We run cold stores and keep our own fleet, with our own fitters at every site. We need a driverless high-lift pallet truck that takes pallets from the floor into tall racks and back, day and night, at a temperature where nobody should have to drive.

The pallets are 1,200 x 1,000 mm and 130 mm high, boarded underneath and picked up from the 1,200 mm side. They stand close together, so the truck may not be wider than its pallet. Fitters and pickers sometimes cross its path, and it must stop for them on its own (ISO 3691-4).

Two things on site are fixed. Charging plates with ramps stand 20 mm above the floor and give 200 A at 48 V. Navigation reflectors hang 4.0 m up.

We pay for every repair. Tyres, bearings and electronics must be ordinary trade parts that come off with hand tools, and one lockable switch must make the truck dead, docked or not.

The maker is a steel-fabrication shop that will build 150 a year. It can't machine a whole welded mast, so long frames come out up to 4 mm off. It has no press tools or casting patterns.

| Need | Target or limit |
|---|---|
| Load, centre 600 mm from the fork face | 1,200 kg up to 4 m, 900 kg at full height |
| Lift | 8,560 mm |
| Slope before tipping, worst case (ISO 22915) | at least 4% |
| Height, forks down | 4,500 mm at most |
| Width | 1,200 mm at most |
| Length over the forks | 2,800 mm at most |
| Mass with battery | 4,300 kg at most |
| Travel, laden | at least 1.3 m/s |
| Lifting, laden | at least 0.3 m/s |
| Air | -25 °C |
| Fork mounting | ISO 2328, class 2A |

**Design reasoning**

**Getting a pallet past the wheels**

The pallet is as wide as the truck may be and is boarded underneath. So the legs can't stand outside it, and wheels can't roll under it. The load must hang ahead of the front wheels, either always or only while stacking.

If it always hangs there, its centre is about 1 m ahead of the axle and some 640 kg stay on the driven wheel. At a grip of 0.3 that brakes 4.8 t at 0.4 m/s², or 2.1 m from 1.3 m/s. I therefore carry the pallet above short legs and push it out only to stack. At home the driven wheel keeps about 1,950 kg, and the truck stops from that speed in 0.7 m plus its response. The pallet's back edge starts 295 mm behind the bumper tips, so a reach of 500 mm sets it down 205 mm clear of them.

Either the forks or the whole mast can move. Forks on a scissor would put the load 1,443 mm from the rails instead of 943 mm, half as much bending again, with the scissor's weight at the top. I move the mast.

**8.5 m out of a 4 m truck**

Two frames, even stretched to the 4.5 m limit, would lift about 6.7 m. I need three. The carriage climbs 3,060 mm in the inner frame, then the middle and inner frames rise 2,750 mm each: 8,560 mm.

The rails are rolled channel, 180 x 50 x 15 mm in S355, nested at a pitch of 54 mm. Load and fork carriage put 12 kNm into them. Carriage rollers 450 mm apart then carry about 13 kN each, against 40 kN rated. Four stays of 25 mm rod behind the outer frame stiffen it.

One central ram of 63 mm lifts the carriage through chains at 2:1. Taking 393 kg for the carriage, it needs 2 x 1,593 x 9.81 = 31 kN, about 100 bar. Two rams of 45 mm outside the rails lift the rest: (2 x 1,966 + 395) x 9.81 = 42 kN, 133 bar. The lower pressure moves first, so no valve has to sequence them. A main ram stands out 2,767 mm at full stroke. Pinned at both ends it would buckle at 53 kN, against 21 kN, and the 490 mm left in its barrel adds to that. Each stage chain carries 9.6 kN of its 48.9 kN.

33 l/min gives 0.35 m/s at the forks. With friction and cold hoses I estimate 157 bar: 157 x 33 / 600 = 8.6 kW from a 12 kW motor.

**The reach carriage**

Four rollers, 395 mm apart along each side, run in channels of 200 x 70 x 25 mm inside the legs. With load and mast ahead of them, the front pair carry 40 kN each, against 60 kN rated. Rolling drag at 2% of the roller loads is 2.6 kN. One 50/28 cylinder pulls 24 kN at 180 bar, so it is ample, and its ends are the stops.

**Staying upright**

Reached out, 1,200 kg act 996 mm ahead of the load axle. The truck's own moment is 1.61 times that, about 1.92 t·m. At full height, 900 kg at 9.2 m and all parts of the truck at their own heights add up to about 18.7 t·m. The slope that tips it is (1.92 - 0.90) / 18.7 = 5.5%. I allow 1% for the give of mast, soles and tyres, which leaves 4.5%. With 1,200 kg up there it would be 3.4% before any give, at 4 m about 6%. So a two-channel pressure sensor weighs each load, and the safety controller limits the height.

Most of the weight behind comes from plate that also does a job. Side walls are 40 mm thick, and two ballast blocks of about 131 kg each carry the drive plate. The battery stands upright across the truck, which keeps the body short. Two stabiliser posts, 10 mm off the floor under load, land after 1.8 degrees of roll.

**Driving and steering**

Rolling 4.8 t at 2% takes 0.94 kN, or 161 Nm at the 343 mm wheel. The 6 kW motor gives 570 Nm through 20:1 and peaks at 1,100 Nm; the gearbox takes 1,200 Nm. Turning the 135 mm tyre on the spot under 24 kN takes about 0.7 x 24,000 x 0.135 / 4 = 570 Nm. The steering motor gives 680 Nm through 50:1 and an 18 to 108 tooth pair in 42CrMo4, hobbed and induction-hardened.

**Forks**

The forks hang on class 2A bars that slide 50 mm each way on two 60 mm shafts. Each dry bush sees 16 kN, 9 MPa, and four of them at a friction of 0.12 take 8 kN to move; the cylinder has 15.7 kN. Tilting needs about 10 kNm, and two cylinders 415 mm below the pivot give 29 kNm.

**Lines, sensors and people**

Hoses and cables climb over pulleys beside the chains. A DN10 hose needs a bend radius of 51 mm, and the floor of its groove gives 53 mm. Sprung sliders keep the cables taut, and a hanging loop gives slack for the reach.

The navigation laser sits on an arm at the mast top, with its window at 4.0 m to meet the reflectors. Two safety scanners cover the rear corners. A third looks forward 65 mm above the floor, between the lowered forks and their bar. The legs shade a patch ahead of the load wheels, so foam bumpers cover it. The moving mast runs over the stop buttons on the legs, so two more ride on the mast.

**Building with 4 mm of error**

At 150 a year, the frames are welded from cut plate, sawn or bent bar and rolled channel. Covers are folded 2 mm sheet, and the odd-shaped corners are printed. The oil tank is moulded outside.

The weld error is taken up where frames are joined. The mast has 4 mm a side, filled with shims. The ram heads have 4 mm of play around their spigots and sit on ball seats. The stays are drawn up with nuts. Frames that slide have no such room yet: their side rollers stand 0.2 mm off the webs, so rollers that can be shimmed sideways are needed.

The frames are welded and painted first. The mast is nested, bolted to its carriage and rolled into the legs from the front, and the wheel housings then close the tracks. The drive unit is built on a bench and lowered in. For service, covers and hood come off with screws, and the battery lifts out through a gap in the control shelf. The isolator stays on the chassis when its cover comes off. It is also meant to drop the charging contactor, so that a docked truck goes dead.

**Check**

- Load: met by calculation, with 1,200 kg to 4 m and 900 kg at full height. It depends on the weighing: 60 kg too much at the top brings the slope down to 4%, so its accuracy must be tested cold.
- Lift 8,560 mm: met.
- Slope: 4.5% calculated, to be tested on a tilting platform. The margin is thin.
- Height: met, 4,038 mm over the laser.
- Width: met, 1,123 mm over the lamp brackets.
- Length: met, just under 2,500 mm with the console.
- Mass: about 3,600 kg estimated, to be weighed. If it comes out 8% heavier, a load wheel carries 2,230 kg at full reach, against 2,500 kg allowed at a creep.
- Travel: met by calculation, 1.5 m/s with the mast home; 6 kW at 570 Nm allows 1.8 m/s.
- Lifting: met by calculation, 0.35 m/s; to be tested cold.
- -25 °C: to be tested. Oil, hoses, battery and scanners are cold-store types.
- Class 2A forks: met, 407 mm over the bars. But the tips stick out 130 mm past the pallet and could catch the next one: shorter forks must go on.
- Charging plates: open until the buyer gives their width. The plate must end less than 50 mm inboard of the contacts, where a stabiliser passes 10 mm off the floor, or that post must move. The contacts hang 16 mm above the floor and are pressed in at least 4 mm.
- Reflectors: met, the laser's window spans 3,991 to 4,032 mm.
- One lockable switch: not shown. The 22 mm control switch only releases contactors, and a welded one keeps the truck live. A lockable switch must itself break both battery and charger lines, to be tested docked.
- Trade parts and hand tools: missed in part. Wheels, motors and units unbolt. The wheel and sheave bearings need a press, so spare wheels and sheaves come with their bearings already in, which makes each spare dearer; the buyer hasn't agreed to that yet. But the output board is our own, and a worn roller stub must be cut out of its weld. A bought 24 V output module must take the board's place and drop the brake just as fast, with room for it still to be found on the shelf. The rollers must become the kind most lift trucks have, which slides off its welded pin with the inner race; one that fits these rails, bears the load and guides sideways has still to be found.
- ISO 3691-4: to be assessed.
- Day and night: the battery's energy for it has still to be worked out.

Two weak spots stay open. Reached out, the truck may only creep at 0.1 m/s, which the controller must enforce. As the drive tyre wears, a fitter must take shims out of the stabilisers and the charging collector. If he forgets, 8 mm of wear leaves the stabilisers under 2 mm, so a wear warning must be added.

A third is worse, and I can't accept it: the front scanner is muted over the pallet's width during pick-up, at 0.2 m/s or less, and so misses anyone who steps in front of the forks. Its field must stay live, with the forks below it, and end just short of the pallet, shrinking as they go in, until no person fits between pallet and truck. Muting it once the tips reach the pallet wouldn't do: 835 mm are then still open between the pallet and the bumpers. Fully lowered, the forks would strike the pallet's 18 mm bottom boards. Held 15 mm higher they clear them by 4 mm, but their tops, at 67 mm, then block the scanner's plane. So the scanner must go up 15 mm as well, to look between forks and bar at 80 mm, and the empty forks must travel at that height too. The steps of the field have to be worked out and tested, and each pick-up will take a little longer.

I haven't put these changes into the model that follows. The muting, the output module, the isolator and the rollers hold up its release.

design.py (build123d, millimetres) builds the pieces and their assembly, and ends with product, the parts list, where each made piece names the folder of its shop programs. Part 1 of 8:

FILE: design.py
"""Driverless high-reach pallet truck for cold stores: 1,200 kg, 8,560 mm of lift. The forks point to -x, the left side is -y.

With the mast reached out, the truck's own moment is 1.61 times that of the rated load. The safety controller weighs each load by the lift pressure,
and allows 1,200 kg up to 4 m and 900 kg at full height; it stops the lift before a heavier pallet has left its rack.
At full height the truck then tips on a slope of 4.5%, with the give of the mast, the soles and the tyres counted; ISO 22915 asks for 4%."""
import math
from functools import cache

from build123d import *


LEFT, RIGHT = -1, 1
SIDES = (LEFT, RIGHT)
UP, DOWN, FORE, AFT = (0, 0, 1), (0, 0, -1), (-1, 0, 0), (1, 0, 0)

# Screws: coarse pitch and clearance hole. All that have no lock nut are set with threadlocker, which is left undrawn
PITCH = {3: 0.5, 4: 0.7, 5: 0.8, 6: 1, 8: 1.25, 10: 1.5, 12: 1.75, 14: 2, 16: 2, 20: 2.5, 24: 3}
CLEAR = {3: 3.4, 4: 4.5, 5: 5.5, 6: 6.6, 8: 9, 10: 11, 12: 13.5, 14: 15.5, 16: 17.5, 20: 22, 24: 26}
SUNK_HEAD = {5: 11.2, 6: 13.44, 8: 17.92, 10: 22.4, 12: 26.88, 16: 33.6}  # ISO 10642
TOOLING_D = 8.5  # holes that hold a plate on the mill
BUTTON_HOLE = 22.5  # IEC 60947-5-1 push buttons

# Strokes
REACH, STAGE_LIFT, FREE_RAM, SHIFT = 500, 2750, 1530, 50
FREE_RAM_OUT = 314
TILT_DOWN, TILT_UP = 2, 4

# Rolled channels of the mast and the reach tracks, and their rollers, which come in graded diameters to suit the rolled width
RAIL_DEPTH, RAIL_WIDTH, RAIL_WALL, RAIL_GAP = 180, 50, 15, 4
ROLLER_D, ROLLER_W, STUB_D = 149.6, 30, 50
TRACK_DEPTH, TRACK_WIDTH, TRACK_WALL, TRACK_GAP, REACH_ROLLER_W = 200, 70, 25, 7, 45  # each front roller carries 40 kN at the rated load
MAST_ROLLER, REACH_ROLLER = (RAIL_GAP + RAIL_WIDTH - RAIL_WALL, ROLLER_W), (TRACK_GAP + TRACK_WIDTH - TRACK_WALL, REACH_ROLLER_W)

# Chassis; its plate is impact-tested for the cold store
FRAME_Y, FRAME_T, BEAM_T = 508, 20, 50
BEAM_Y = FRAME_Y - FRAME_T
TRACK_Y, TRACK_Z, TRACK_X = BEAM_Y - BEAM_T, 155, (158, 1150)
FRAME_TOP, TRACK_FOOT = TRACK_Z + TRACK_DEPTH / 2, TRACK_Z - TRACK_DEPTH / 2
SEAM_X, FRAME_STEP_Z = 313, 130
BEAM_OUTLINE = ((85, 75), (415, 75), (457, 100), (895, 100), (895, FRAME_STEP_Z, 6), (1150, FRAME_STEP_Z), (1150, FRAME_TOP), (790, FRAME_TOP), (765, 230), (150, 230), (130, 170), (85, 170))
FRAME_OUTLINE = ((SEAM_X, 70), (415, 70), (457, 100), (797, 100), (797, FRAME_STEP_Z, 3), (1150, FRAME_STEP_Z), (1150, 205), (1215, 240), (1215, 306), (517, 306), (SEAM_X, 260))
LASHING_HOLES = ((397, 174), (1033, 174))
WALL_T, WALL_TOP, WALL_REAR, WALL_NOTCH = 40, 1215, (1285, 1140), (715, 760, 380)
WALL_Y = BEAM_Y - WALL_T
FRONT_X, FRONT_T, BULKHEAD_X, BULKHEAD_T, FLOOR_T = 685, 15, 883, 15, 25
BAY_X, FLOOR_TOP = BULKHEAD_X + BULKHEAD_T, FRAME_TOP + FLOOR_T
FRONT_SHOULDER = ((495, WALL_TOP + 20), (450, 1580), (420, 1634), (340, 1656))
BALLAST_Y, BALLAST_T, BALLAST_CORNER = 228, 200, 70
DECK_Z = FRAME_TOP + BALLAST_T
BALLAST_BOLTS, BALLAST_DOWELS = ((960, 330), (1130, 330), (960, 425), (1130, 425)), ((1005, 378), (1175, 378))  # the dowels carry the drive wheel's 24 kN
DOWEL_D, DOWEL_L = 20, 50
REAR_X, REAR_T, REAR_HALF, REAR_Z, REAR_TOP = 1288, 30, 352, 130, 845
COUNTERWEIGHT_T, COUNTERWEIGHT_HALF = 50, ((240, 610), (300, 670), (300, 830))
REAR_BOLTS = ((255, 285), (325, 285), (275, 410))
SKIRT_HALF, SKIRT_Z, SKIRT_T, SKIRT_BOLTS = 250, 35, 8, ((-150, 150), (0, 150), (150, 150))
STABILISER_AT, STABILISER_D, STABILISER_EDGE, STUD_L = (1186, 298), 70, 6, 60
STABILISER_Z, SHIM_D, SHIM_T, SHIMS = 12, 60, 2, 3
STABILISER_L = FRAME_TOP - SHIMS * SHIM_T - STABILISER_Z
STABILISER_SECTION = ((0, 0), (STABILISER_D - 2 * STABILISER_EDGE, 0), (STABILISER_D, STABILISER_EDGE), (STABILISER_D, STABILISER_L - 2), (STABILISER_D - 4, STABILISER_L), (0, STABILISER_L))
SHOE_X, SHOE_Y, SHOE_SIZE, SHOE_POLE_Y, SHOE_STROKE = 795, -425, (130, 90, 18), 26, 15
SHOE_WAY, SHOE_WAY_D, SHOE_SHIM_W, SHOE_TOP = (737, BEAM_T / 2 - BEAM_Y), 30, 36, TRACK_FOOT - SHIMS * SHIM_T

# Legs
AXLE_X, LOAD_WHEEL_D, LOAD_WHEEL_W, AXLE_D, AXLE_CAP_D, AXLE_CAP_PCD = -54, 254, 102, 40, 90, 70
AXLE_Z = LOAD_WHEEL_D / 2
LEG_INNER_Y, LEG_INNER_T, LID_T, AXLE_SPACER_W = 370, 10, 4, 2.7
LEG_TIP, LEG_FOOT = -195, 45
LEG_TOP = ((LEG_TIP, LEG_FOOT), (LEG_TIP, 222), (-145, 275), (38, 275), (78, 232), (130, 232), (152, 260), (SEAM_X, 260))
LEG_SOLE, LEG_RIM = ((120, 65), (70, LEG_FOOT)), ((155, 264), (277, 264), (281, 260))
LID_CLIPS, LID_CLIP_Y = ((10, LEG_TOP[2][1]), (170, LEG_TOP[-1][1])), 480
LEG_MID = (LEG_INNER_Y + LEG_INNER_T + BEAM_Y) / 2
LEG_BOLTS, LEG_SCREWS, LEG_DOWEL = ((122, 111), (270, 111)), ((276, 186), (276, 215)), (184, 175)
LEG_STOP, SHROUD_SCREWS = (104, 440, 232), ((0, -36), (0, 36))
BUMPER_SIZE, BUMPER_R, BUMPER_Z, BUMPER_SCREWS, BUMPER_LEAD = (108, 190, 70), 50, 115, ((0, -50), (0, 50)), (25, -77)

# Drive and steering
DRIVE_X, DRIVE_WHEEL_D, DRIVE_WHEEL_W, WHEEL_PCD = 1088, 343, 135, 112
DRIVE_Z = DRIVE_WHEEL_D / 2
PLATE_T, PLATE_HALF, PLATE_BOLTS = 40, 280, ((935, 255), (1245, 255))
PLATE_TOP = DECK_Z + PLATE_T
MODULE, RING_TEETH, PINION_TEETH, RING_W, PINION_W, BACKLASH = 3, 108, 18, 25, 40, 0.2
PINION_Y, RING_Z = MODULE * (RING_TEETH + PINION_TEETH) / 2, 393
SLEW_D, SLEW_RACE, SLEW_BORE, SLEW_OUTER_PCD, SLEW_INNER_PCD, SLEW_PILOT = 300, 244, 170, 274, 206, 4
SLEW_TOP = DECK_Z + SLEW_PILOT
MOTOR_D, MOTOR_H, MOTOR_SPIGOT, MOTOR_PCD, BRAKE_H = 190, 320, 130, 222, 62
TACHO_H, TACHO_SCREWS = 36, ((0, -42), (0, 42))
STEER_MOTOR_H, STEER_ENCODER_H = 320, 75
STEER_SPIGOT, STEER_BOLTS, STEER_SHAFT = 60, ((-62, -24), (62, -24), (-62, 24), (62, 24)), 25
KEY_W, KEY_TOP = 8, STEER_SHAFT / 2 + 3.3  # DIN 6885
LAYSHAFT_Y, HELICAL_RATIO, BEVEL_RATIO = -95, 4, 5

# Hydraulic unit and electrics
PUMP_X, PUMP_Y, PUMP_Z, PUMP_PCD, PUMP_BRACKET_T = 1125, 325, 660, 150, 8
PUMP_BOLTS, PUMP_SCREWS = ((1050, 590), (1110, 590), (1170, 590)), ((0, -50), (0, 50))
TANK_SIZE, TANK_WALL, TANK_R, TANK_FILLER, TANK_OUTLET = (290, 165, 470), 5, 25, 0, 60
FILLER_HOLE, OUTLET_HOLE, RETURN_L, SUCTION_L = 54, 29, 400, 440
TANK_X, TANK_Y = BAY_X + TANK_SIZE[0] / 2, TANK_SIZE[1] / 2 - WALL_Y
STRAP_Z, STRAP_T, STRAP_FOOT, TANK_WAIST = DECK_Z + TANK_SIZE[2] / 2, 2, 34, 6
VALVE_Y, VALVE_Z, VALVE_COILS, VALVE_BOLTS = 325, 740, (-88, -44, 0, 44, 88), ((-105, -45), (105, -45), (-105, 45), (105, 45))
BATTERY_SIZE, BATTERY_Y, BATTERY_BOLTS = (170, 760, 900), -35, ((-200, 880), (130, 880))
CONTROL_Z, CONTROL_T, CONTROL_HALF, CONTROL_H = 1065, 10, 410, 270
CONTROL_BOLTS = tuple((y, CONTROL_Z + z) for y in (-390, 390) for z in (-115, 115))
INVERTER_BOLTS, SMALL_UNIT_BOLTS = ((-100, -75), (100, -75), (-100, 75), (100, 75)), ((0, -70), (0, 70))
UNIT_YS = {"traction": 0, "pump": 245, "servo": -172, "steering fuse": -250, "contactor": -303, "fuse": -365, "control fuse": -396}
SHELF_T, SHELF_LIP = 6, 1362
SHELF_Z = WALL_TOP + SHELF_T
SHELF_BOLTS = ((730, 468), (1090, 468))
CONTROL_UNITS = {"computer": (952, 45, 100), "safety": (950, 265, 90), "converter": (950, -160, 80),  # x, y, half the distance of its screws
                 "charge contactor": (920, -335, 70), "charge fuse": (968, -335, 70), "minus bar": (999, -335, 70), "precharge": (1060, -235, 70)}
BOARD_AT, BOARD_SIZE, BOARD_HOLES, BOARD_STAND = (1110, 10), (160, 100), ((-75, -45), (0, -45), (75, -45), (-75, 45), (0, 45), (75, 45)), 10
FAN_AT, FAN_SIZE, FAN_HOLES = ((1205, -130), (1205, 130)), 120, ((-52.5, -52.5), (52.5, 52.5))
SHELF_WAYS = ((1060, -400, 70), (1060, -90, 70), (1060, 170, 70), (1200, -405, 50), (1200, 405, 50))  # x, y, diameter
FRONT_WAYS, HOSE_WAY = ((382, 1120, 100), (385, 1420, 56)), (385, 560, 100)  # y, z, diameter
BOARD_PLUGS = {"supply": (-62, 38), "safe": (-44, 38), "bus": (-26, 38), "lamp": (12, 38), "left beacon": (26, 38), "right beacon": (38, 38), "left fan": (50, 38), "right fan": (62, 38),
               "brake": (-62, -38), "contactor": (-30, -38), "precharge": (-14, -38), "valves": (24, -38), "diverter": (60, -38)}
BLOCK_W, BLOCK_H = 60, 40
BLOCKS = {"manifold": (180, 22, (5, 32), ()), "diverter": (110, 20, (2, 36), (-18, 18)),  # length, diameter of the ports, their count and pitch on each long side, places of those on top
          "junction box": (180, 14, (7, 24), (-60, -36)), "spine box": (110, 14, (3, 26), (-13, 13))}

# Reach carriage
CHEEK_Y, CHEEK_T, SOLE_Z, SOLE_T, SOLE_W = TRACK_Y - TRACK_WIDTH - TRACK_GAP, 25, 285, 40, 144
CHEEK_OUTLINE = ((305, 160), (420, 70), (1150, 70), (1150, 250), (680, 250), (676, SOLE_Z), (305, SOLE_Z))
REACH_ROLLERS, CROSS_X, CROSS_T, CROSS_WAY = (700, 1095), 550, 30, (60, 245)
REACH_CYL_Y, REACH_CYL_Z, REACH_LUG_L, REACH_LUG_T, REACH_FORK, PIN_D = 225, 177, 36, 15, 31, 25
REACH_PIN_XS = (CROSS_X + CROSS_T + REACH_LUG_L, REAR_X - REACH_LUG_L)
SOLE_TOP, PIN_FIT, REACH_PIN_L, REACH_PORTS = SOLE_Z + SOLE_T, PIN_D - 0.04, 2 * REACH_LUG_T + REACH_FORK + 0.2, (82, 46)
REACH_ELBOW_H, REACH_ELBOW_L, REACH_ELBOW_TURN = 59, 20, 30

# Mast
RAIL_X, OUTER_Y, MAST_TOP = 393, 440, 3910
MIDDLE_Y, INNER_Y = OUTER_Y - (RAIL_WIDTH + RAIL_GAP), OUTER_Y - 2 * (RAIL_WIDTH + RAIL_GAP)
RAIL_BACK = RAIL_X + RAIL_DEPTH / 2
OUTER_TOP, MIDDLE_TOP, INNER_FOOT = 3820, 3902, 55
UPRIGHT_T, MAST_BOLT_X, MAST_BOLT_ZS, MAST_BOLT_HOLE, MAST_WASHER_T = 20, 455, (485, 585, 685, 785, 885, 985), 17.5, 2.5
MAST_SHIMS, MAST_SEAT_T, MAST_SEAT = 2, 10, ((310, 388), (RAIL_BACK, 388), (RAIL_BACK, 432), (423, 432), (423, 472), (310, 472))
UPRIGHT_Y, RAIL_FOOT = OUTER_Y + MAST_SHIMS * SHIM_T + UPRIGHT_T, SOLE_TOP + MAST_SEAT_T
UPRIGHT_OUTLINE = ((435, SOLE_TOP), (666, SOLE_TOP), (666, 390), (510, 1060), (435, 1060))
LOOP_GUARD_X, LOOP_GUARD_Z, LOOP_GUARD_T, LOOP_GUARD_SCREWS, MAST_STOP = (485, 603), (720, 1350), 2, ((550, 750), (500, 990)), (565, 1110)
LOOP_GUARD_Y = UPRIGHT_Y + LOOP_GUARD_T
TIE_X, TIE_T, TIE_H, TIE_R, TIE_START, TIE_ZS = 675, 20, 70, 40, 440, (1555, 2980, 3755)
STAYS, STAY_D, STAY_THREAD, STAY_THREAD_L, STAY_END, SEAT_T = ((620, 414), (545, 390)), 25, 24, 60, 28, 20
STAY_Z = (TIE_ZS[0] - 30, TIE_ZS[2] + 30)  # the faces that the nuts bear on
STAY_L = STAY_Z[1] - STAY_Z[0] + 2 * STAY_END
BAND_X, BAND_Y, BAND_T, BAND_R, BAND_Z = 685, 495, 15, 90, 3867
HEAD_Z, HEAD_T = BAND_Z - TIE_H / 2, 60
MAIN_CYL, MAIN_CYL_D, MAIN_BORE, MAIN_RAM_D, MAIN_FOOT_T, BARREL_SEAM, CLAMP_ZS = (400, 472), 60, 50, 45, 30, 37, (755, 1500)
MAIN_CYL_Z, CLAMP_X, CLAMP_T, ELBOW_AT, ELBOW_TURN, HOSE_CLIP_T = RAIL_FOOT + MAIN_FOOT_T, 345, 5, (49, 20), 20, 25.5
SADDLE_Z, SADDLE_T, SADDLE_Y, SADDLE_XS, SADDLE_PITCH, SADDLE_WALL, SADDLE_PLAY = 3770, 30, 490, (358, 448), 16, 10, 1
RAM_SPIGOT, RAM_HOLE, RAM_FLOAT, BALL_SEAT_H = 24, 32, 1, 15
RAM_GUIDED = 490  # how much of a ram stays in its barrel at full stroke
TOP_ROLLER_Z, TOP_ROLLER_D, TOP_ROLLER_W, TOP_ROLLER_GAP, TOP_ROLLER_COLLAR = 3720, 35, 18, 0.5, (20, 12)  # NUKRE35
TOP_LUG_SIZE, TOP_LUG_BEVEL, TOP_ROLLER_OUT = (36, 50, 20), 7, TOP_ROLLER_GAP + TOP_ROLLER_D / 2
MIDDLE_TIE_X, MIDDLE_TIE_Y, MIDDLE_TIE_ZS = 595, 358, (440, 1100)
CROSSHEAD_TOP, CROSSHEAD_T, CROSSHEAD_W = 3778, 80, 60
CROSS_BAR_T, INNER_TIE_T, FOOT_TIE_T, INNER_TIE_ZS, INNER_TIE_Y = 40, 25, 60, (300, 1867, 3870), INNER_Y - 6
HOSE_BAR_Z, HOSE_BAR_H, HOSE_ANCHOR_T, HOSE_ANCHOR_SCREWS = 765, 40, 26, ((-46, 0), (46, 0))
SLIDER_YS, SLIDER_Z, SLIDER_W, SLIDER_H, SLIDER_TRAVEL = {"stage tensioner": 174, "free tensioner": 66}, 600, 104, 50, (-10, 50)
SLIDER_ROD_D, SLIDER_ROD_PITCH, SPRING_D, SPRING_WIRE, SPRING_COILS, SPRING_FREE = 12, 50, 22, 1.8, 18, 175
SPRING_L = HOSE_BAR_Z - HOSE_BAR_H / 2 - SLIDER_Z - SLIDER_H / 2
SLIDER_ROD_L = SPRING_L + SLIDER_H - SLIDER_TRAVEL[0]
CABLE_STAND_Z, CABLE_STAND_T = 1720, 15
MIDDLE_ROLLERS, INNER_ROLLERS, CARRIAGE_ROLLERS = (415, 985), (415, 1030), (770, 1220)
RAIL_STOP, RAIL_STOP_BOLTS = (100, 30, 20), ((-30, 0), (30, 0))
CHAIN_D, ANCHOR_H, ANCHOR_STAND, ANCHOR_SHANK, ANCHOR_LUG_T, ANCHOR_LUG_L = 15, 130, 85, 120, 30, 16  # BL534 leaf chain, 48.9 kN: 5.1 times its load
STAGE_R, STAGE_CHAIN_Y, STAGE_PULLEY_Y, STAGE_PULLEY_D = 57.5, 237, 174, 140
STAGE_SHEAVE = (TIE_X - TIE_T - ANCHOR_LUG_L - STAGE_R, 3860)
STAGE_LUG_YS, STAGE_LUG_T, STAGE_PULLEY_W, GUARD_TOP, GUARD_SCREWS = (124, 266), 12, 87.4, 3937, [(STAGE_SHEAVE[0] + x, 3892) for x in (-18, 18)]
SHEAVE_W, SHEAVE_FLANGE, SHEAVE_AXLE, SHEAVE_BORE, BEARING_W, SPACER_W = 34, 16, 25, 47, 30, 6  # sheave bearing SL04 5005 PP
SHEAVE_FIT, SHEAVE_SEAT = SHEAVE_BORE - 0.04, SHEAVE_W / 2 - BEARING_W + 0.5
SHEAVE_TRACK = 21  # the hardened band ends short of the flanges
HOSE_D, FEED_D = 13, 17  # SAE 100R18 cold-store hose, 210 bar: DN6 bends to a radius of 32, DN10 to 51
STAGE_GROOVES, FREE_GROOVES = (4, 21, 17.5, 17), (2, 16, 13.5, 13)  # count, pitch, width, depth
RISING_X = 534  # of the hoses that climb the inner mast
FREE_X, FREE_R, FREE_Z, FREE_CHAIN_Y, FREE_PULLEY_Y, FREE_PULLEY_D = 423, 80, 2508, 44, 84.3, 174
FREE_CYL_D, FREE_BORE, FREE_RAM_D, FREE_CYL_Z, FREE_HEAD = 80, 70, 63, (325, 2068), (50, 2389, 2600)
FREE_FOOT_T, FREE_FOOT_W = 50, 200
FREE_PORT_Y, FREE_PORT_Z = 14, 1960
FREE_AXLE_L, WIRE_YS, BAR_H = 203.2, (30, 267), 80
WIRE_OUTLET, WIRE_OUTLET_SIZE, WIRE_LUG_Z, WIRE_LUG_T, WIRE_END_L = (30, 22, 50), (16, 16, 40), 3850, 8, 18

# Top frame
PANEL_Z, PANEL_T, PANEL_PLAN = (3350, 3700), 4, ((575, 464), (620, 464), (TIE_X, 409))
PANEL_WINDOW = (225, 3532, 205, 168)  # y, z, width, height
WINDOW_TAB, CABLE_CLIP_YS, CABLE_CLIP_Z = (270, 3604), (118, 294), 3680
SPINE_T, SPINE_X, SPINE_TOP, ARM_Y, ARM_T = 6, 750, 3795, 64, 4
SPINE_BOLTS, SPINE_SCREWS, ARM_BOLTS = (3738, 3772), (3390, 3530, 3670), ((726, 3387), (726, 3532), (726, 3676))
ARM_TOP = 3900
ARM_OUTLINE = ((700, 3364), (820, 3364), (918, 3410), (981, 3485), (1143, 3731), (1199, 3839), (1240, 3868), (1290, 3874), (1322, 3842), (1352, 3855), (1360, ARM_TOP), (1172, ARM_TOP), (747, 3708), (700, 3708))
ARM_WINDOWS = (((850, 3671), (1055, 3762), (925, 3550)), ((760, 3610), (860, 3440), (760, 3410)))
ARM_SPACERS, BRACE_SCREWS, SHELF_BAR, SHELF_BAR_XS = ((845, 3713), (1079, 3824), (1198, 3856)), ((1096, 3730), (955, 3516)), 25, (1204, 1335)
LASER_SHELF_T, LASER_POST_H = 6, 25
LASER_X, LASER_Z, LASER_POSTS = 1240, ARM_TOP + LASER_SHELF_T + LASER_POST_H + 4, ((-58, 0), (58, -55), (58, 55))
LASER_SCREWS, SHELF_BAR_SCREW = ((-30, -30), (-30, 30), (30, 0)), 35
AERIAL_X, AERIAL_Y = 1298, 160
LIGHT_X, LIGHT_Y, LIGHT_Z, LIGHT_D, LIGHT_TIER = 700, 530, 3670, 50, 35
CONDUIT_D, CONDUIT_WALL, CONDUIT_R = 22, 1.5, 44
CONDUIT_PATH = ((690, 50, 3340), (690, 50, 3232), (686, 2, 3165), (686, 2, 2612), (644, -45, 2520), (644, -45, 1525))

# Fork carriage; the bars take ISO 2328 class 2A forks. Cheeks are welded with mandrels through their bores
FORK_FACE, FORK_TOP, FORK_L, FORK_W, FORK_T, FORK_Y, FORK_TIP, FORK_DROP, HOOK_H = 50, 680, 1150, 100, 45, 250, 20, 76, 40
BAR_X, BAR_T, BAR_Z, BAR_SPAN, BAR_LIP, BAR_STEP = FORK_FACE + FORK_T, 40, FORK_TOP - FORK_T + FORK_DROP, 407, 16, 13
UPPER_BAR, LOWER_BAR = (385, 122), (315, 100)  # half length, height
NOTCH_W, NOTCHES = 16, (6, 100)  # count, pitch
SHAFT_D, BUSH_D, GUIDE_X, GUIDE_ZS, PIVOT = 60, 65, 178, (761, 1046), (245, 1176)
SHIFT_CHEEK_Y, SHIFT_CHEEK_T, SHIFT_Z = 270, 30, 904
SHIFT_BIGHT_XS, SHIFT_BIGHT_Z = (270, 240), 1030  # the slack of the side-shift hoses
TILT_SIDE_Y, TILT_SIDE_T = 365, 20
TILT_SIDE_OUTLINE = ((138, 640), (280, 640), (280, 826), (232, 866), (232, 941), (287, 981), (287, 1226), (222, 1226), (190, 1205), (180, 1320), (138, 1320))
BACKREST_X, BACKREST_T, BACKREST_Z = 162, 20, (1120, 1320)
BACKREST_SCREWS = [(BACKREST_X, z) for z in (1135, 1172, 1295)]
SHIFT_STOP_T, SHIFT_STOP_SCREWS = 8, [(GUIDE_X + x, GUIDE_ZS[0] + z) for x in (-16, 16) for z in (-52, 52)]
CARRIAGE_Y, CARRIAGE_T = INNER_Y - RAIL_WIDTH - RAIL_GAP, 30
CARRIAGE_OUTLINE = ((300, 680), (468, 680), (468, 1290), (300, 1290), (194, 1216), (194, 1141), (250, 1096), (250, 836))
CARRIAGE_BARS = ((FREE_X - FREE_R, 866), (308, 1230))
TILT_PIN_X, TILT_CYL_Y, TILT_FORK, TILT_LUG_T, SHAFT_SEAT, FORK_LOCK_X, FORK_LOCK_Y = 425, 172, 74, 20, 8, 123, 330
TILT_KEEPER, TILT_KEEPER_Y = (TILT_PIN_X, GUIDE_ZS[0] + 23), TILT_CYL_Y - TILT_FORK / 2 - TILT_LUG_T
TILT_PIN_L = CARRIAGE_Y - CARRIAGE_T - TILT_KEEPER_Y - 0.6
PALLET_SIZE, LOAD_H = (1000, 1200, 128), 1230
PALLET_X, DECK_T = -470, 20

# Covers
COVER_Y, COVER_X, COVER_T, COVER_FRONT, CREASE_Z, STEP_Z, HOOD_X, HOOD_Y, LEAN = 510, 1320, 2, 516, 1228, 1422, 683, 346, 8
BEVEL_APEX, BEVEL_X, BEVEL_Y, BEVEL_TOP = -150, 1111, 388, 1286
HOOD_LINE = ((HOOD_X, 1667), (1119, 1539), (1268, 1440), (1311, 1391), (COVER_X + 3, 1366))
SHOULDER_POINTS = ((HOOD_X, 459, 1590), (1135, 477, 1462), (HOOD_X, 427, 1645))
COVER_SCREWS, COVER_BOSS = ((646, 266), (1182, 266)), (835, 1088)
REAR_SCREWS, LIP_SCREWS = (332, 392), (126, 149, 172)
SLOT_SIZE, SLOT_Z, SIDE_SLOTS, REAR_SLOT = (104, 38), 882, (646, 1025), 222
BOSS_SIZE, BOSS_H, BOSS_SLOPE, BOSS_AT = (256, 568), 40, 26, 180
PANEL_X, PANEL_UP, ISOLATOR_PANEL, PANEL_SUNK, PANEL_GAP = 898, 110, (240, 172, 12), 4, 2.5
ISOLATOR_BRACKET_T, ISOLATOR_FEET = 3, ((PANEL_X - 48, -462), (PANEL_X + 48, -462))
CONSOLE_HALF, CONSOLE_Z, CONSOLE_FACE = 190, (1050, 1252), ((1345, 1244), (1391, 1090), 166)
SCANNER_AT, SCANNER_Z = (1247, 432), 50
LENS_SPLIT = ((1127, 488, 1381), (COVER_X, 384, 1336))
CORNER_T, CORNER_WALL, CORNER_FOOT_T, CORNER_SCREWS = 3, 365, 10, ((1160, 353), (1270, 353))
SHOULDER_STOP, BEACON_AT, LENS_SCREW = (1178, 1330), (1165, 412), (1302, 1362)


# ---------------------------------------------------------------- sketches and features

def at(x, y, z, way=UP):
    """A place whose z axis points out of the work."""
    way = Vector(way).normalized()
    return Plane((x, y, z), x_dir=(0, 1, 0) if abs(way.X) > 0.99 else Vector(AFT) - way * way.X, z_dir=way).location


def out(side):
    return (0, side, 0)


def flank(y, points, side=RIGHT, facing=1):
    """Places (x, z) on a side face."""
    return [at(x, side * y, z, out(side * facing)) for x, z in points]


def flanks(y, points, facing=1):
    return [place for side in SIDES for place in flank(y, points, side, facing)]


def pair(y, x=0, z=0):
    return [Pos(x, side * y, z) for side in SIDES]


def mirrored(points):
    """Points (y, z) or, with their twins, on both sides."""
    return [(side * y, z) for side in SIDES for y, z in points]


def ends(x, points, way=AFT):
    """Places (y, z) on a face across the truck."""
    return [at(x, y, z, way) for y, z in points]


def turned_pair(x, y, z):
    """Left and right places of a piece that is turned round for the right side."""
    return [Pos(x, -y, z), Pos(x, y, z) * Rot(0, 0, 180)]


def whole(half):
    """The outline that one half (y, z) belongs to."""
    return [*half, *((-y, z) for y, z in reversed(half))]


def circle(d, count, start=0):
    return [(d / 2 * math.cos(math.radians(start + k * 360 / count)), d / 2 * math.sin(math.radians(start + k * 360 / count))) for k in range(count)]


def spaced(count, pitch):
    return [(k - (count - 1) / 2) * pitch for k in range(count)]


def on(place, points, z=0):
    return [place * Pos(u, v, z) for u, v in points]


def outline(plane, points, r=0):
    """A closed outline with rounded corners; a third number gives a corner its own radius."""
    with BuildSketch(plane) as sketch:
        with BuildLine():
            Polyline(*(p[:2] for p in points), close=True)
        make_face()
        for p in points:
            if radius := (p[2] if len(p) > 2 else r):
                fillet(sketch.vertices().sort_by_distance((*p[:2], 0))[0], radius)
    return sketch.sketch


def rect(plane, u0, u1, v0, v1, r=0):
    return outline(plane, ((u0, v0), (u1, v0), (u1, v1), (u0, v1)), r)


def strip(plane, line, t, r):
    """The section of a bent strip: t thick to the right of line, with inside radius r."""
    points = [Vector(*p) for p in line]
    ways = [(b - a).normalized() for a, b in zip(points, points[1:])]
    near, far = [], []
    for k, p in enumerate(points):
        before, after = ways[max(k - 1, 0)], ways[min(k, len(ways) - 1)]
        q = p + (before + after).cross(Vector(UP)) * (t / (1 + before.dot(after)))
        turn = before.cross(after).Z
        radii = (0, 0) if abs(turn) < 1e-6 else (r, r + t) if turn > 0 else (r + t, r)
        near.append((p.X, p.Y, radii[0]))
        far.append((q.X, q.Y, radii[1]))
    return outline(plane, near + far[::-1])


def side_plane(y=0):
    """Sketch plane (x, z)."""
    return Plane.XZ.offset(-y)


def cross_plane(x=0):
    """Sketch plane (y, z)."""
    return Plane.YZ.offset(x)


def level(z=0):
    return Plane.XY.offset(z)


def block(x0, x1, y0, y1, z0, z1, r=0, mode=Mode.ADD):
    extrude(rect(level(z0), x0, x1, y0, y1, r), z1 - z0, dir=UP, mode=mode)


def post(d, z0, z1, *places, mode=Mode.ADD):
    """Round bosses from z0 to z1 along the places' axes."""
    with Locations(*(p * Pos(0, 0, (z0 + z1) / 2) for p in places or [Pos()])):
        Cylinder(d / 2, abs(z1 - z0), mode=mode)


def holes(d, depth, *places):
    post(d, -depth, 0, *places, mode=Mode.SUBTRACT)


def taps(d, depth, *places):
    """Blind threads, with the core hole three pitches deeper."""
    holes(d, depth, *places)
    holes(round((d - PITCH[d]) * 20) / 20, depth + 3 * PITCH[d], *places)


def sunk(d, depth, *places):
    """Clearance holes for countersunk screws."""
    holes(CLEAR[d], depth, *places)
    with Locations(*places):
        Cone(CLEAR[d] / 2, SUNK_HEAD[d] / 2, (SUNK_HEAD[d] - CLEAR[d]) / 2, align=(Align.CENTER, Align.CENTER, Align.MAX), mode=Mode.SUBTRACT)


def turned(points, place=Pos(), mode=Mode.ADD):
    """Revolves a half section given as (diameter, z)."""
    revolve(place * outline(Plane.XZ, [(d / 2, z) for d, z in points]), Axis(place.position, Plane(place).z_dir), mode=mode)


def tube_section(d, bore, length, edge=0.5):
    """Half section of a bush or pin with broken edges."""
    inner = [(bore, length - edge), (bore, edge)] if bore else []
    mouth = bore + 2 * edge if bore else 0
    return [(mouth, 0), (d - 2 * edge, 0), (d, edge), (d, length - edge), (d - 2 * edge, length), (mouth, length), *inner]


def folded(t, r, *facets, inside):
    """Sheet metal from the corners of its outer faces. A face that shares two corners with an earlier one is bent from it, with inside radius r."""
    facets = [[Vector(p) for p in facet] for facet in facets]
    inward = []
    for facet in facets:
        normal = sum((a.cross(b) for a, b in zip(facet, facet[1:] + facet[:1])), Vector()).normalized()
        inward.append(normal if normal.dot(Vector(inside) - facet[0]) > 0 else -normal)
    same = lambda p, q: (p - q).length < 1e-4
    bends = [next((i, j, *s) for i in range(j) if len(s := [p for p in facets[j] if any(same(p, q) for q in facets[i])]) == 2) for j in range(1, len(facets))]
    corners, solids = [[[] for _ in facet] for facet in facets], []
    for i, j, a, b in bends:
        along, angle = (b - a).normalized(), inward[i].get_angle(inward[j])
        back = (r + t) * math.tan(math.radians(angle / 2))
        relief = [(r + t) * 1.5 if sum(same(end, p) for bend in bends for p in bend[2:]) > 1 else 0 for end in (a, b)]
        for k, other in ((i, j), (j, i)):
            away = (inward[other] - inward[k] * inward[other].dot(inward[k])).normalized()
            start, end = a + along * relief[0] + away * back, b - along * relief[1] + away * back
            for corner, tangent in ((a, start), (b, end)):
                n = next(n for n, p in enumerate(facets[k]) if same(p, corner))
                leaving = same(facets[k][(n + 1) % len(facets[k])], a + b - corner)
                corners[k][n].insert(len(corners[k][n]) if leaving else 0, tangent)
        edge = Face(Wire.make_polygon([start, end, end + inward[j] * t, start + inward[j] * t]))
        solids.append(Solid.revolve(edge, angle, Axis(start + inward[j] * (r + t), inward[j].cross(inward[i]))))
    for facet, moved, way in zip(facets, corners, inward):
        solids.append(Solid.extrude(Face(Wire.make_polygon([q for p, group in zip(facet, moved) for q in group or [p]])), way * t))
    return solids[0].fuse(*solids[1:]).clean()


def facet(a, b, c):
    """The plane through three points of the body's skin, facing outward."""
    normal = (Vector(b) - Vector(a)).cross(Vector(c) - Vector(a)).normalized()
    return Plane(a, z_dir=normal if normal.dot(Vector(a) - Vector(900, 0, 900)) > 0 else -normal)


def meet(p, q, s):
    """The corner where three planes meet."""
    (a, b, c), (u, v, w) = [k.z_dir for k in (p, q, s)], [k.z_dir.dot(k.origin) for k in (p, q, s)]
    return (b.cross(c) * u + c.cross(a) * v + a.cross(b) * w) / a.dot(b.cross(c))


def tray(t, r, face, rim, walls):
    """A shallow sheet-metal cap: the face with four folded walls that end on rim."""
    top = [meet(face, walls[k - 1], walls[k]) for k in range(4)]
    sides = []
    for k, wall in enumerate(walls):
        foot = rim.offset(t * max(wall.z_dir.dot(rim.z_dir), 0))
        sides.append([top[k], top[(k + 1) % 4], *(meet(wall, foot, walls[n % 4].offset(-t)) for n in (k + 1, k - 1))])
    return folded(t, r, top, *sides, inside=sum(top, Vector()) / 4 - face.z_dir * 10)


def sided(point, side):
    return Vector(Vector(point).X, side * Vector(point).Y, Vector(point).Z)


def gear_outline(plane, teeth):
    """Involute teeth of 20 degrees, the first on the x axis."""
    pitch = MODULE * teeth / 2
    base, tip, root = pitch * math.cos(math.radians(20)), pitch + MODULE, pitch - 1.25 * MODULE
    involute = lambda radius: math.tan(a := math.acos(min(base / radius, 1))) - a
    half = lambda radius: (math.pi * MODULE / 2 - BACKLASH) / (2 * pitch) + involute(pitch) - involute(radius)
    radii = [max(base, root) + (tip - max(base, root)) * k / 4 for k in range(5)]
    spot = lambda radius, way: Vector(radius, 0).rotate(Axis.Z, way * math.degrees(half(radius)))
    with BuildSketch() as tooth:
        with BuildLine():
            for way in SIDES:
                Spline(*(spot(radius, way) for radius in radii))
            Line(spot(tip, -1), spot(tip, 1))
            Polyline(spot(radii[0], -1), spot(root - 1, -1), spot(root - 1, 1), spot(radii[0], 1))
        make_face()
    with BuildSketch(plane) as sketch:
        Circle(root)
        with PolarLocations(0, teeth):
            add(tooth.sketch)
    return sketch.sketch


def channel(plane, depth=RAIL_DEPTH, width=RAIL_WIDTH, wall=RAIL_WALL):
    """A rolled section, its back on the sketch's x axis and its flanges toward +y."""
    a, b = depth / 2, depth / 2 - wall
    return outline(plane, whole(((a, 0), (a, width), (b, width), (b, wall))))


def u_bar(x, y, t, r, start):
    """Plan of a flat bar that is bent round the back of the mast; r is its centre-line radius."""
    return strip(level(-TIE_H / 2), ((start, y), (x, y), (x, -y), (start, -y)), t, r - t / 2)


# The faces of the right half of the body
SIDE_FACE, REAR_FACE = Plane((0, COVER_Y, 0), z_dir=out(RIGHT)), cross_plane(COVER_X)
LEAN_FACE = Plane((0, COVER_Y, CREASE_Z), z_dir=(0, math.cos(math.radians(LEAN)), math.sin(math.radians(LEAN))))
BEVEL_FACE = facet((COVER_X, COVER_Y, BEVEL_APEX), (BEVEL_X, COVER_Y, CREASE_Z), (COVER_X, BEVEL_Y, BEVEL_TOP))
SHOULDER_FACE = facet(*SHOULDER_POINTS)
CROWN_FACE = facet(SHOULDER_POINTS[2], *((x, HOOD_Y, z) for x, z in HOOD_LINE[:2]))
HOOD_FACES = [facet((a[0], 0, a[1]), (b[0], 0, b[1]), (b[0], 1, b[1])) for a, b in zip(HOOD_LINE, HOOD_LINE[1:])]
HOOD_EDGE = Plane((0, HOOD_Y + 1, 0), z_dir=out(RIGHT))
LENS_SEAM = facet((BEVEL_X, COVER_Y, CREASE_Z), SHOULDER_POINTS[1], (HOOD_LINE[1][0], HOOD_Y, HOOD_LINE[1][1]))
LENS_FACE = facet(SHOULDER_POINTS[1], (COVER_X, 379, 1395), (1128, 440, 1512))
LENS_FOOT = facet(*LENS_SPLIT, Vector(LENS_SPLIT[1]) - Vector(30, 60, 0))


def hood_place(number, along, y):
    """A place on a face of the hood, so far down from its front edge."""
    a, b = (Vector(x, y, z) for x, z in HOOD_LINE[number:number + 2])
    return Plane(a + (b - a).normalized() * along, x_dir=b - a, z_dir=HOOD_FACES[number].z_dir).location


def block_screws(blocks, z=0):
    """The places of the two screws of each line block."""
    return [p for name, place in blocks.items() for p in on(place, [(u, 0) for u in spaced(2, BLOCKS[name][0] - 20)], z)]


# Places that several pieces share
LEAN_PLACE = Plane(sided(meet(LEAN_FACE, cross_plane(PANEL_X), level(CREASE_Z + PANEL_UP)), LEFT), x_dir=AFT, z_dir=sided(LEAN_FACE.z_dir, LEFT)).location
PANEL_SCREWS, ISOLATOR_AT, PANEL_LAMP_AT = ((-28, 66), (28, 66)), (0, -26), (0, 38)
PANEL_PLACE = LEAN_PLACE * Pos(0, 0, -PANEL_SUNK)
CONSOLE_PLACE = Plane(Vector((CONSOLE_FACE[0][0] + CONSOLE_FACE[1][0]) / 2, 0, (CONSOLE_FACE[0][1] + CONSOLE_FACE[1][1]) / 2), x_dir=out(RIGHT), z_dir=(CONSOLE_FACE[0][1] - CONSOLE_FACE[1][1], 0, CONSOLE_FACE[1][0] - CONSOLE_FACE[0][0])).location
SCREEN_AT, SCREEN_SIZE, CONSOLE_BUTTONS, CONSOLE_KEYS = (-68, 0), (128, 104), ((24, -32), (68, -32), (112, -32)), ((36, 30), (100, 30))
BEZEL_SCREWS = ((-135, 66), (0, 66), (135, 66), (-150, 0), (150, 0), (-135, -66), (0, -66), (135, -66))
CONSOLE_TABS = ((-125, 1268), (125, 1268), (105, 1036))
CONSOLE_SOLE = Plane((CONSOLE_FACE[1][0], 0, CONSOLE_FACE[1][1]), z_dir=(CONSOLE_FACE[1][1] - CONSOLE_Z[0] - 5, 0, COVER_X + 3 - CONSOLE_FACE[1][0]))
KEY_PLACE = at(*meet(CONSOLE_SOLE, cross_plane(1352), side_plane(140)), CONSOLE_SOLE.z_dir)
HOLSTER_PLACE, HOLSTER_SCREWS, HOOD_LOCKS = hood_place(1, 62, 222), ((-30, 0), (30, 0)), [hood_place(1, 140, side * 290) for side in SIDES]
HOOD_SCREWS, HOOD_FLANGE, HOOD_BRACKET_X, HOOD_BRACKET_T = ((-140, 1638), (140, 1638)), 1625, 1195, 6
SCANNER_PLACES = [Pos(SCANNER_AT[0], side * SCANNER_AT[1], SCANNER_Z) * Rot(0, 0, side * 45) for side in SIDES]
SCANNER_SCREWS, SCANNER_HANG, SCANNER_BACK, SCANNER_BRACKET_T = ((-22, 110), (22, 110)), ((-82, -18), (-82, 18)), 56, 8
FRONT_SCANNER = Pos(CROSS_X - SCANNER_BACK, 0, 35) * Rot(0, 0, 180)  # it scans 65 above the floor: 13 over the lowered forks and 18 under their bar
SCANNER_PLUGS, GUARD_SLOT = ends(0, mirrored([(59, 84)])), (52, 8, 110)  # radius, width, angle
DRIVE_PLACE, STEER_PLACES = Pos(DRIVE_X, 0, 0), pair(PINION_Y, DRIVE_X)
PUMP_PLACE = Pos(PUMP_X, PUMP_Y, PUMP_Z)
WIRE_SCREWS = ((-44, 0), (44, 0))
WIRE_PLACES = [*(Pos(TIE_X - TIE_T / 2, y, TIE_ZS[0] + TIE_H / 2) * Rot(0, 0, 90) for y in WIRE_YS), Pos(850, -150, FRAME_TOP) * Rot(180, 0, 90)]
WIRE_STARTS = [(place * Pos(*WIRE_OUTLET)).position + Vector(way) * size / 2 for place, way, size in zip(WIRE_PLACES, (UP, UP, FORE), (WIRE_OUTLET_SIZE[k] for k in (2, 2, 1)))]
WIRE_ENDS = [*(at(p.X, p.Y, WIRE_LUG_Z, DOWN) for p in WIRE_STARTS[:2]), at(CROSS_X + CROSS_T, WIRE_STARTS[2].Y, WIRE_STARTS[2].Z, AFT)]
TOP_LUGS = [at(RAIL_X + end * RAIL_DEPTH / 2, side * (OUTER_Y - RAIL_WIDTH), TOP_ROLLER_Z, out(-side)) * Rot(0, 0, 90 - end * 90) for side in SIDES for end in SIDES]
SADDLE_SCREWS = [[(x, SADDLE_Z + z) for z in spaced(2, SADDLE_PITCH)] for x in SADDLE_XS]
SLIDER_RODS = [at(RAIL_BACK + INNER_TIE_T / 2, y + u, HOSE_BAR_Z - HOSE_BAR_H / 2, DOWN) for y in SLIDER_YS.values() for u in spaced(2, SLIDER_ROD_PITCH)]
CLAMP_FRONT, CLAMP_BACK = (at(*MAIN_CYL, 0, way) * Pos(0, 0, MAIN_CYL_D / 2 + CLAMP_T) for way in (FORE, AFT))
TIE_SCREWS = ends(TIE_X, mirrored([(285, TIE_ZS[2])]))  # they plug the threads for the transport stays
CABLE_CLIPS = ends(TIE_X, mirrored([(y, CABLE_CLIP_Z) for y in CABLE_CLIP_YS]))
LEG_CLIPS = [Pos(x, side * LID_CLIP_Y, z) * Rot(0, 0, 90 + side * 90) for side in SIDES for x, z in LID_CLIPS]
STAGE_STOP = at(0, RAIL_WALL, INNER_ROLLERS[1] + STAGE_LIFT + 100, out(RIGHT))  # 10 above the roller at full lift
CARRIAGE_STOP = at(0, RAIL_WALL, CARRIAGE_ROLLERS[1] + 2 * (FREE_RAM - FREE_RAM_OUT) + 145, out(RIGHT)) * Rot(0, 0, 90)  # 20 above it
STAGE_ANCHORS = ((STAGE_SHEAVE[0] - STAGE_R, INNER_TIE_ZS[0] + BAR_H / 2), (STAGE_SHEAVE[0] + STAGE_R, TIE_ZS[1] - TIE_H / 2 + ANCHOR_LUG_T))
FREE_ANCHORS = ((FREE_X - FREE_R, CARRIAGE_BARS[0][1] + BAR_H / 2), (FREE_X + FREE_R, INNER_TIE_ZS[1] + BAR_H / 2))
SHIFT_CYL_SCREWS = ((GUIDE_X - 15, SHIFT_Z), (GUIDE_X + 15, SHIFT_Z))
LIGHT_PLACES = {side: Pos((PANEL_PLAN[1][0] + TIE_X) / 2, side * (PANEL_PLAN[1][1] + PANEL_PLAN[2][1]) / 2, LIGHT_Z) * Rot(0, 0, side * 45) for side in SIDES}
LIGHT_SCREWS = [at(0, y, 19, AFT) for y in (-16, 16)]
CLIP_PLACES = (at(TIE_X, CONDUIT_PATH[2][1], TIE_ZS[1], AFT), at(TIE_X - TIE_T, CONDUIT_PATH[-1][1], TIE_ZS[0], FORE))
CLIP_SCREWS, AERIAL_SCREWS, SHOE_SCREWS, CAMERA_SCREWS = ((-24, 0), (24, 0)), ((-20, 0), (20, 0)), ((-52, 0), (52, 0)), ((0, -42), (0, 42))
SCREEN_SCREWS = [(SCREEN_AT[0], side * (SCREEN_SIZE[1] / 2 - 5)) for side in SIDES]
STRAP_SCREWS = (at(BAY_X, TANK_SIZE[1] - WALL_Y + STRAP_FOOT - 18, STRAP_Z, AFT), at(BAY_X + TANK_SIZE[0] + STRAP_FOOT - 18, -WALL_Y, STRAP_Z, out(RIGHT)))
UNIT_PLACES = {name: at(BAY_X + CONTROL_T, y, CONTROL_Z, AFT) for name, y in UNIT_YS.items()}
SHELF_PLACES = {name: Pos(x, y, SHELF_Z) for name, (x, y, _) in CONTROL_UNITS.items()}
UNIT_SCREWS = [p for name, place in UNIT_PLACES.items() for p in on(place, INVERTER_BOLTS if name in ("traction", "pump") else SMALL_UNIT_BOLTS)]
SHELF_UNIT_SCREWS = [Pos(x, y + side * half, SHELF_Z) for x, y, half in CONTROL_UNITS.values() for side in SIDES]
FAN_SCREWS = [p for x, y in FAN_AT for p in on(Pos(x, y, SHELF_Z), FAN_HOLES)]
HOOD_FEET = [Pos(HOOD_BRACKET_X - 28, lock.position.Y + side * 11, SHELF_Z) for lock in HOOD_LOCKS for side in SIDES]
VALVE_PLACE, SHOE_PLACE = at(BAY_X, VALVE_Y, VALVE_Z, AFT), at(SHOE_X, SHOE_Y, SHOE_TOP, DOWN)
TRACK_PLACES = [Pos(TRACK_X[0], side * TRACK_Y, TRACK_Z) * Rot(0, 90, 0) * Rot(0, 0, 90 + side * 90) for side in SIDES]
CAMERA_Z = BAR_Z + LOWER_BAR[1]
TIE_BLOCKS = {name: at(TIE_X - TIE_T, y, TIE_ZS[0], FORE) for name, y in (("manifold", -208), ("junction box", 184))}
CARRIAGE_BLOCKS = {name: Pos(FREE_ANCHORS[0][0], side * y, FREE_ANCHORS[0][1]) * Rot(0, 0, side * 90) for name, side, y in (("diverter", LEFT, 122), ("junction box", RIGHT, 152))}
STAY_CLAMPS = [Pos(STAYS[0][0], side * STAYS[0][1], z) * Rot(0, 0, side * 45) for side in SIDES for z in (3429, 3595)]
STAY_CLAMP_FACE = (sum(PANEL_PLAN[1]) - sum(STAYS[0])) / math.sqrt(2) - PANEL_T
STAY_CLAMP_SCREWS = [at(STAY_CLAMP_FACE, y, 0, AFT) for y in (-20, 20)]
HOSE_CLAMP_ARM = RISING_X - FREE_ANCHORS[1][0]
TIE_CLAMP, CABLE_GUIDE = pair(FREE_PULLEY_Y, *FREE_ANCHORS[1])
CARRIAGE_CLAMP = at(FREE_ANCHORS[0][0] + 1 - HOSE_CLAMP_ARM, FREE_PULLEY_Y, CARRIAGE_BARS[1][1] - BAR_H / 2, DOWN)
HOSE_ANCHORS = [*ends(RAIL_BACK + INNER_TIE_T, [(-STAGE_PULLEY_Y, HOSE_BAR_Z), *((y, SLIDER_Z) for y in SLIDER_YS.values())]), at(TIE_X - TIE_T, STAGE_PULLEY_Y, CABLE_STAND_Z, FORE)]
CORD_HOLE, CORD_D = hood_place(0, 410, HOLSTER_PLACE.position.Y), 12
RISER_PORT, GAUGE_PORT = flanks(BLOCK_W / 2 + 8, [(0, BLOCK_H / 2)])
RISER = ((0, 0), (0, 40), (-23, 130), (-23, 218))  # x and z from its port
SPINE_BLOCK = {"spine box": at(TIE_X + SPINE_T, 0, 3460, AFT)}


def bevel_place(x, z, side):
    return at(*sided(meet(BEVEL_FACE, cross_plane(x), level(z)), side), sided(BEVEL_FACE.z_dir, side))


# ---------------------------------------------------------------- chassis

def make_leg_beam(side):
    with BuildPart() as part:
        extrude(outline(side_plane(side * BEAM_Y), BEAM_OUTLINE), BEAM_T, dir=out(-side))
        taps(16, 36, *flank(BEAM_Y, LEG_BOLTS, side))
        taps(8, 20, *flank(BEAM_Y, LEG_SCREWS, side))
        holes(DOWEL_D, BEAM_T, *flank(BEAM_Y, [LEG_DOWEL], side))
        if side == LEFT:
            holes(SHOE_WAY_D, TRACK_DEPTH, Pos(*SHOE_WAY, FRAME_TOP))
    return part.part


def make_frame_side():
    with BuildPart() as part:
        extrude(outline(side_plane(), FRAME_OUTLINE), FRAME_T / 2, both=True)
        holes(18, FRAME_T, *flank(FRAME_T / 2, LASHING_HOLES))
        holes(8, FRAME_T, *flank(FRAME_T / 2, COVER_SCREWS))
    return part.part

def make_reach_track():
    """The threads take the charging collector; on the right they lie under the floor."""
    with BuildPart() as part:
        extrude(channel(Plane.XY, TRACK_DEPTH, TRACK_WIDTH, TRACK_WALL), TRACK_X[1] - TRACK_X[0], dir=UP)
        taps(8, 24, *(TRACK_PLACES[0].inverse() * p for p in on(SHOE_PLACE, SHOE_SCREWS, -SHIMS * SHIM_T)))
    return part.part


def make_collector_shim():
    """Slides out once the collector's screws are loose: one for every 2 mm that the drive tyre wears"""
    with BuildPart() as part:
        block(-SHOE_SIZE[0] / 2, SHOE_SIZE[0] / 2, -SHOE_SHIM_W / 2, SHOE_SHIM_W / 2, 0, SHIM_T, 3)
        with BuildSketch():
            with Locations(*((u, v + SHOE_SHIM_W / 2) for u, v in SHOE_SCREWS)):
                SlotCenterToCenter(SHOE_SHIM_W, CLEAR[8], 90)
        extrude(amount=SHIM_T, mode=Mode.SUBTRACT)
    return part.part
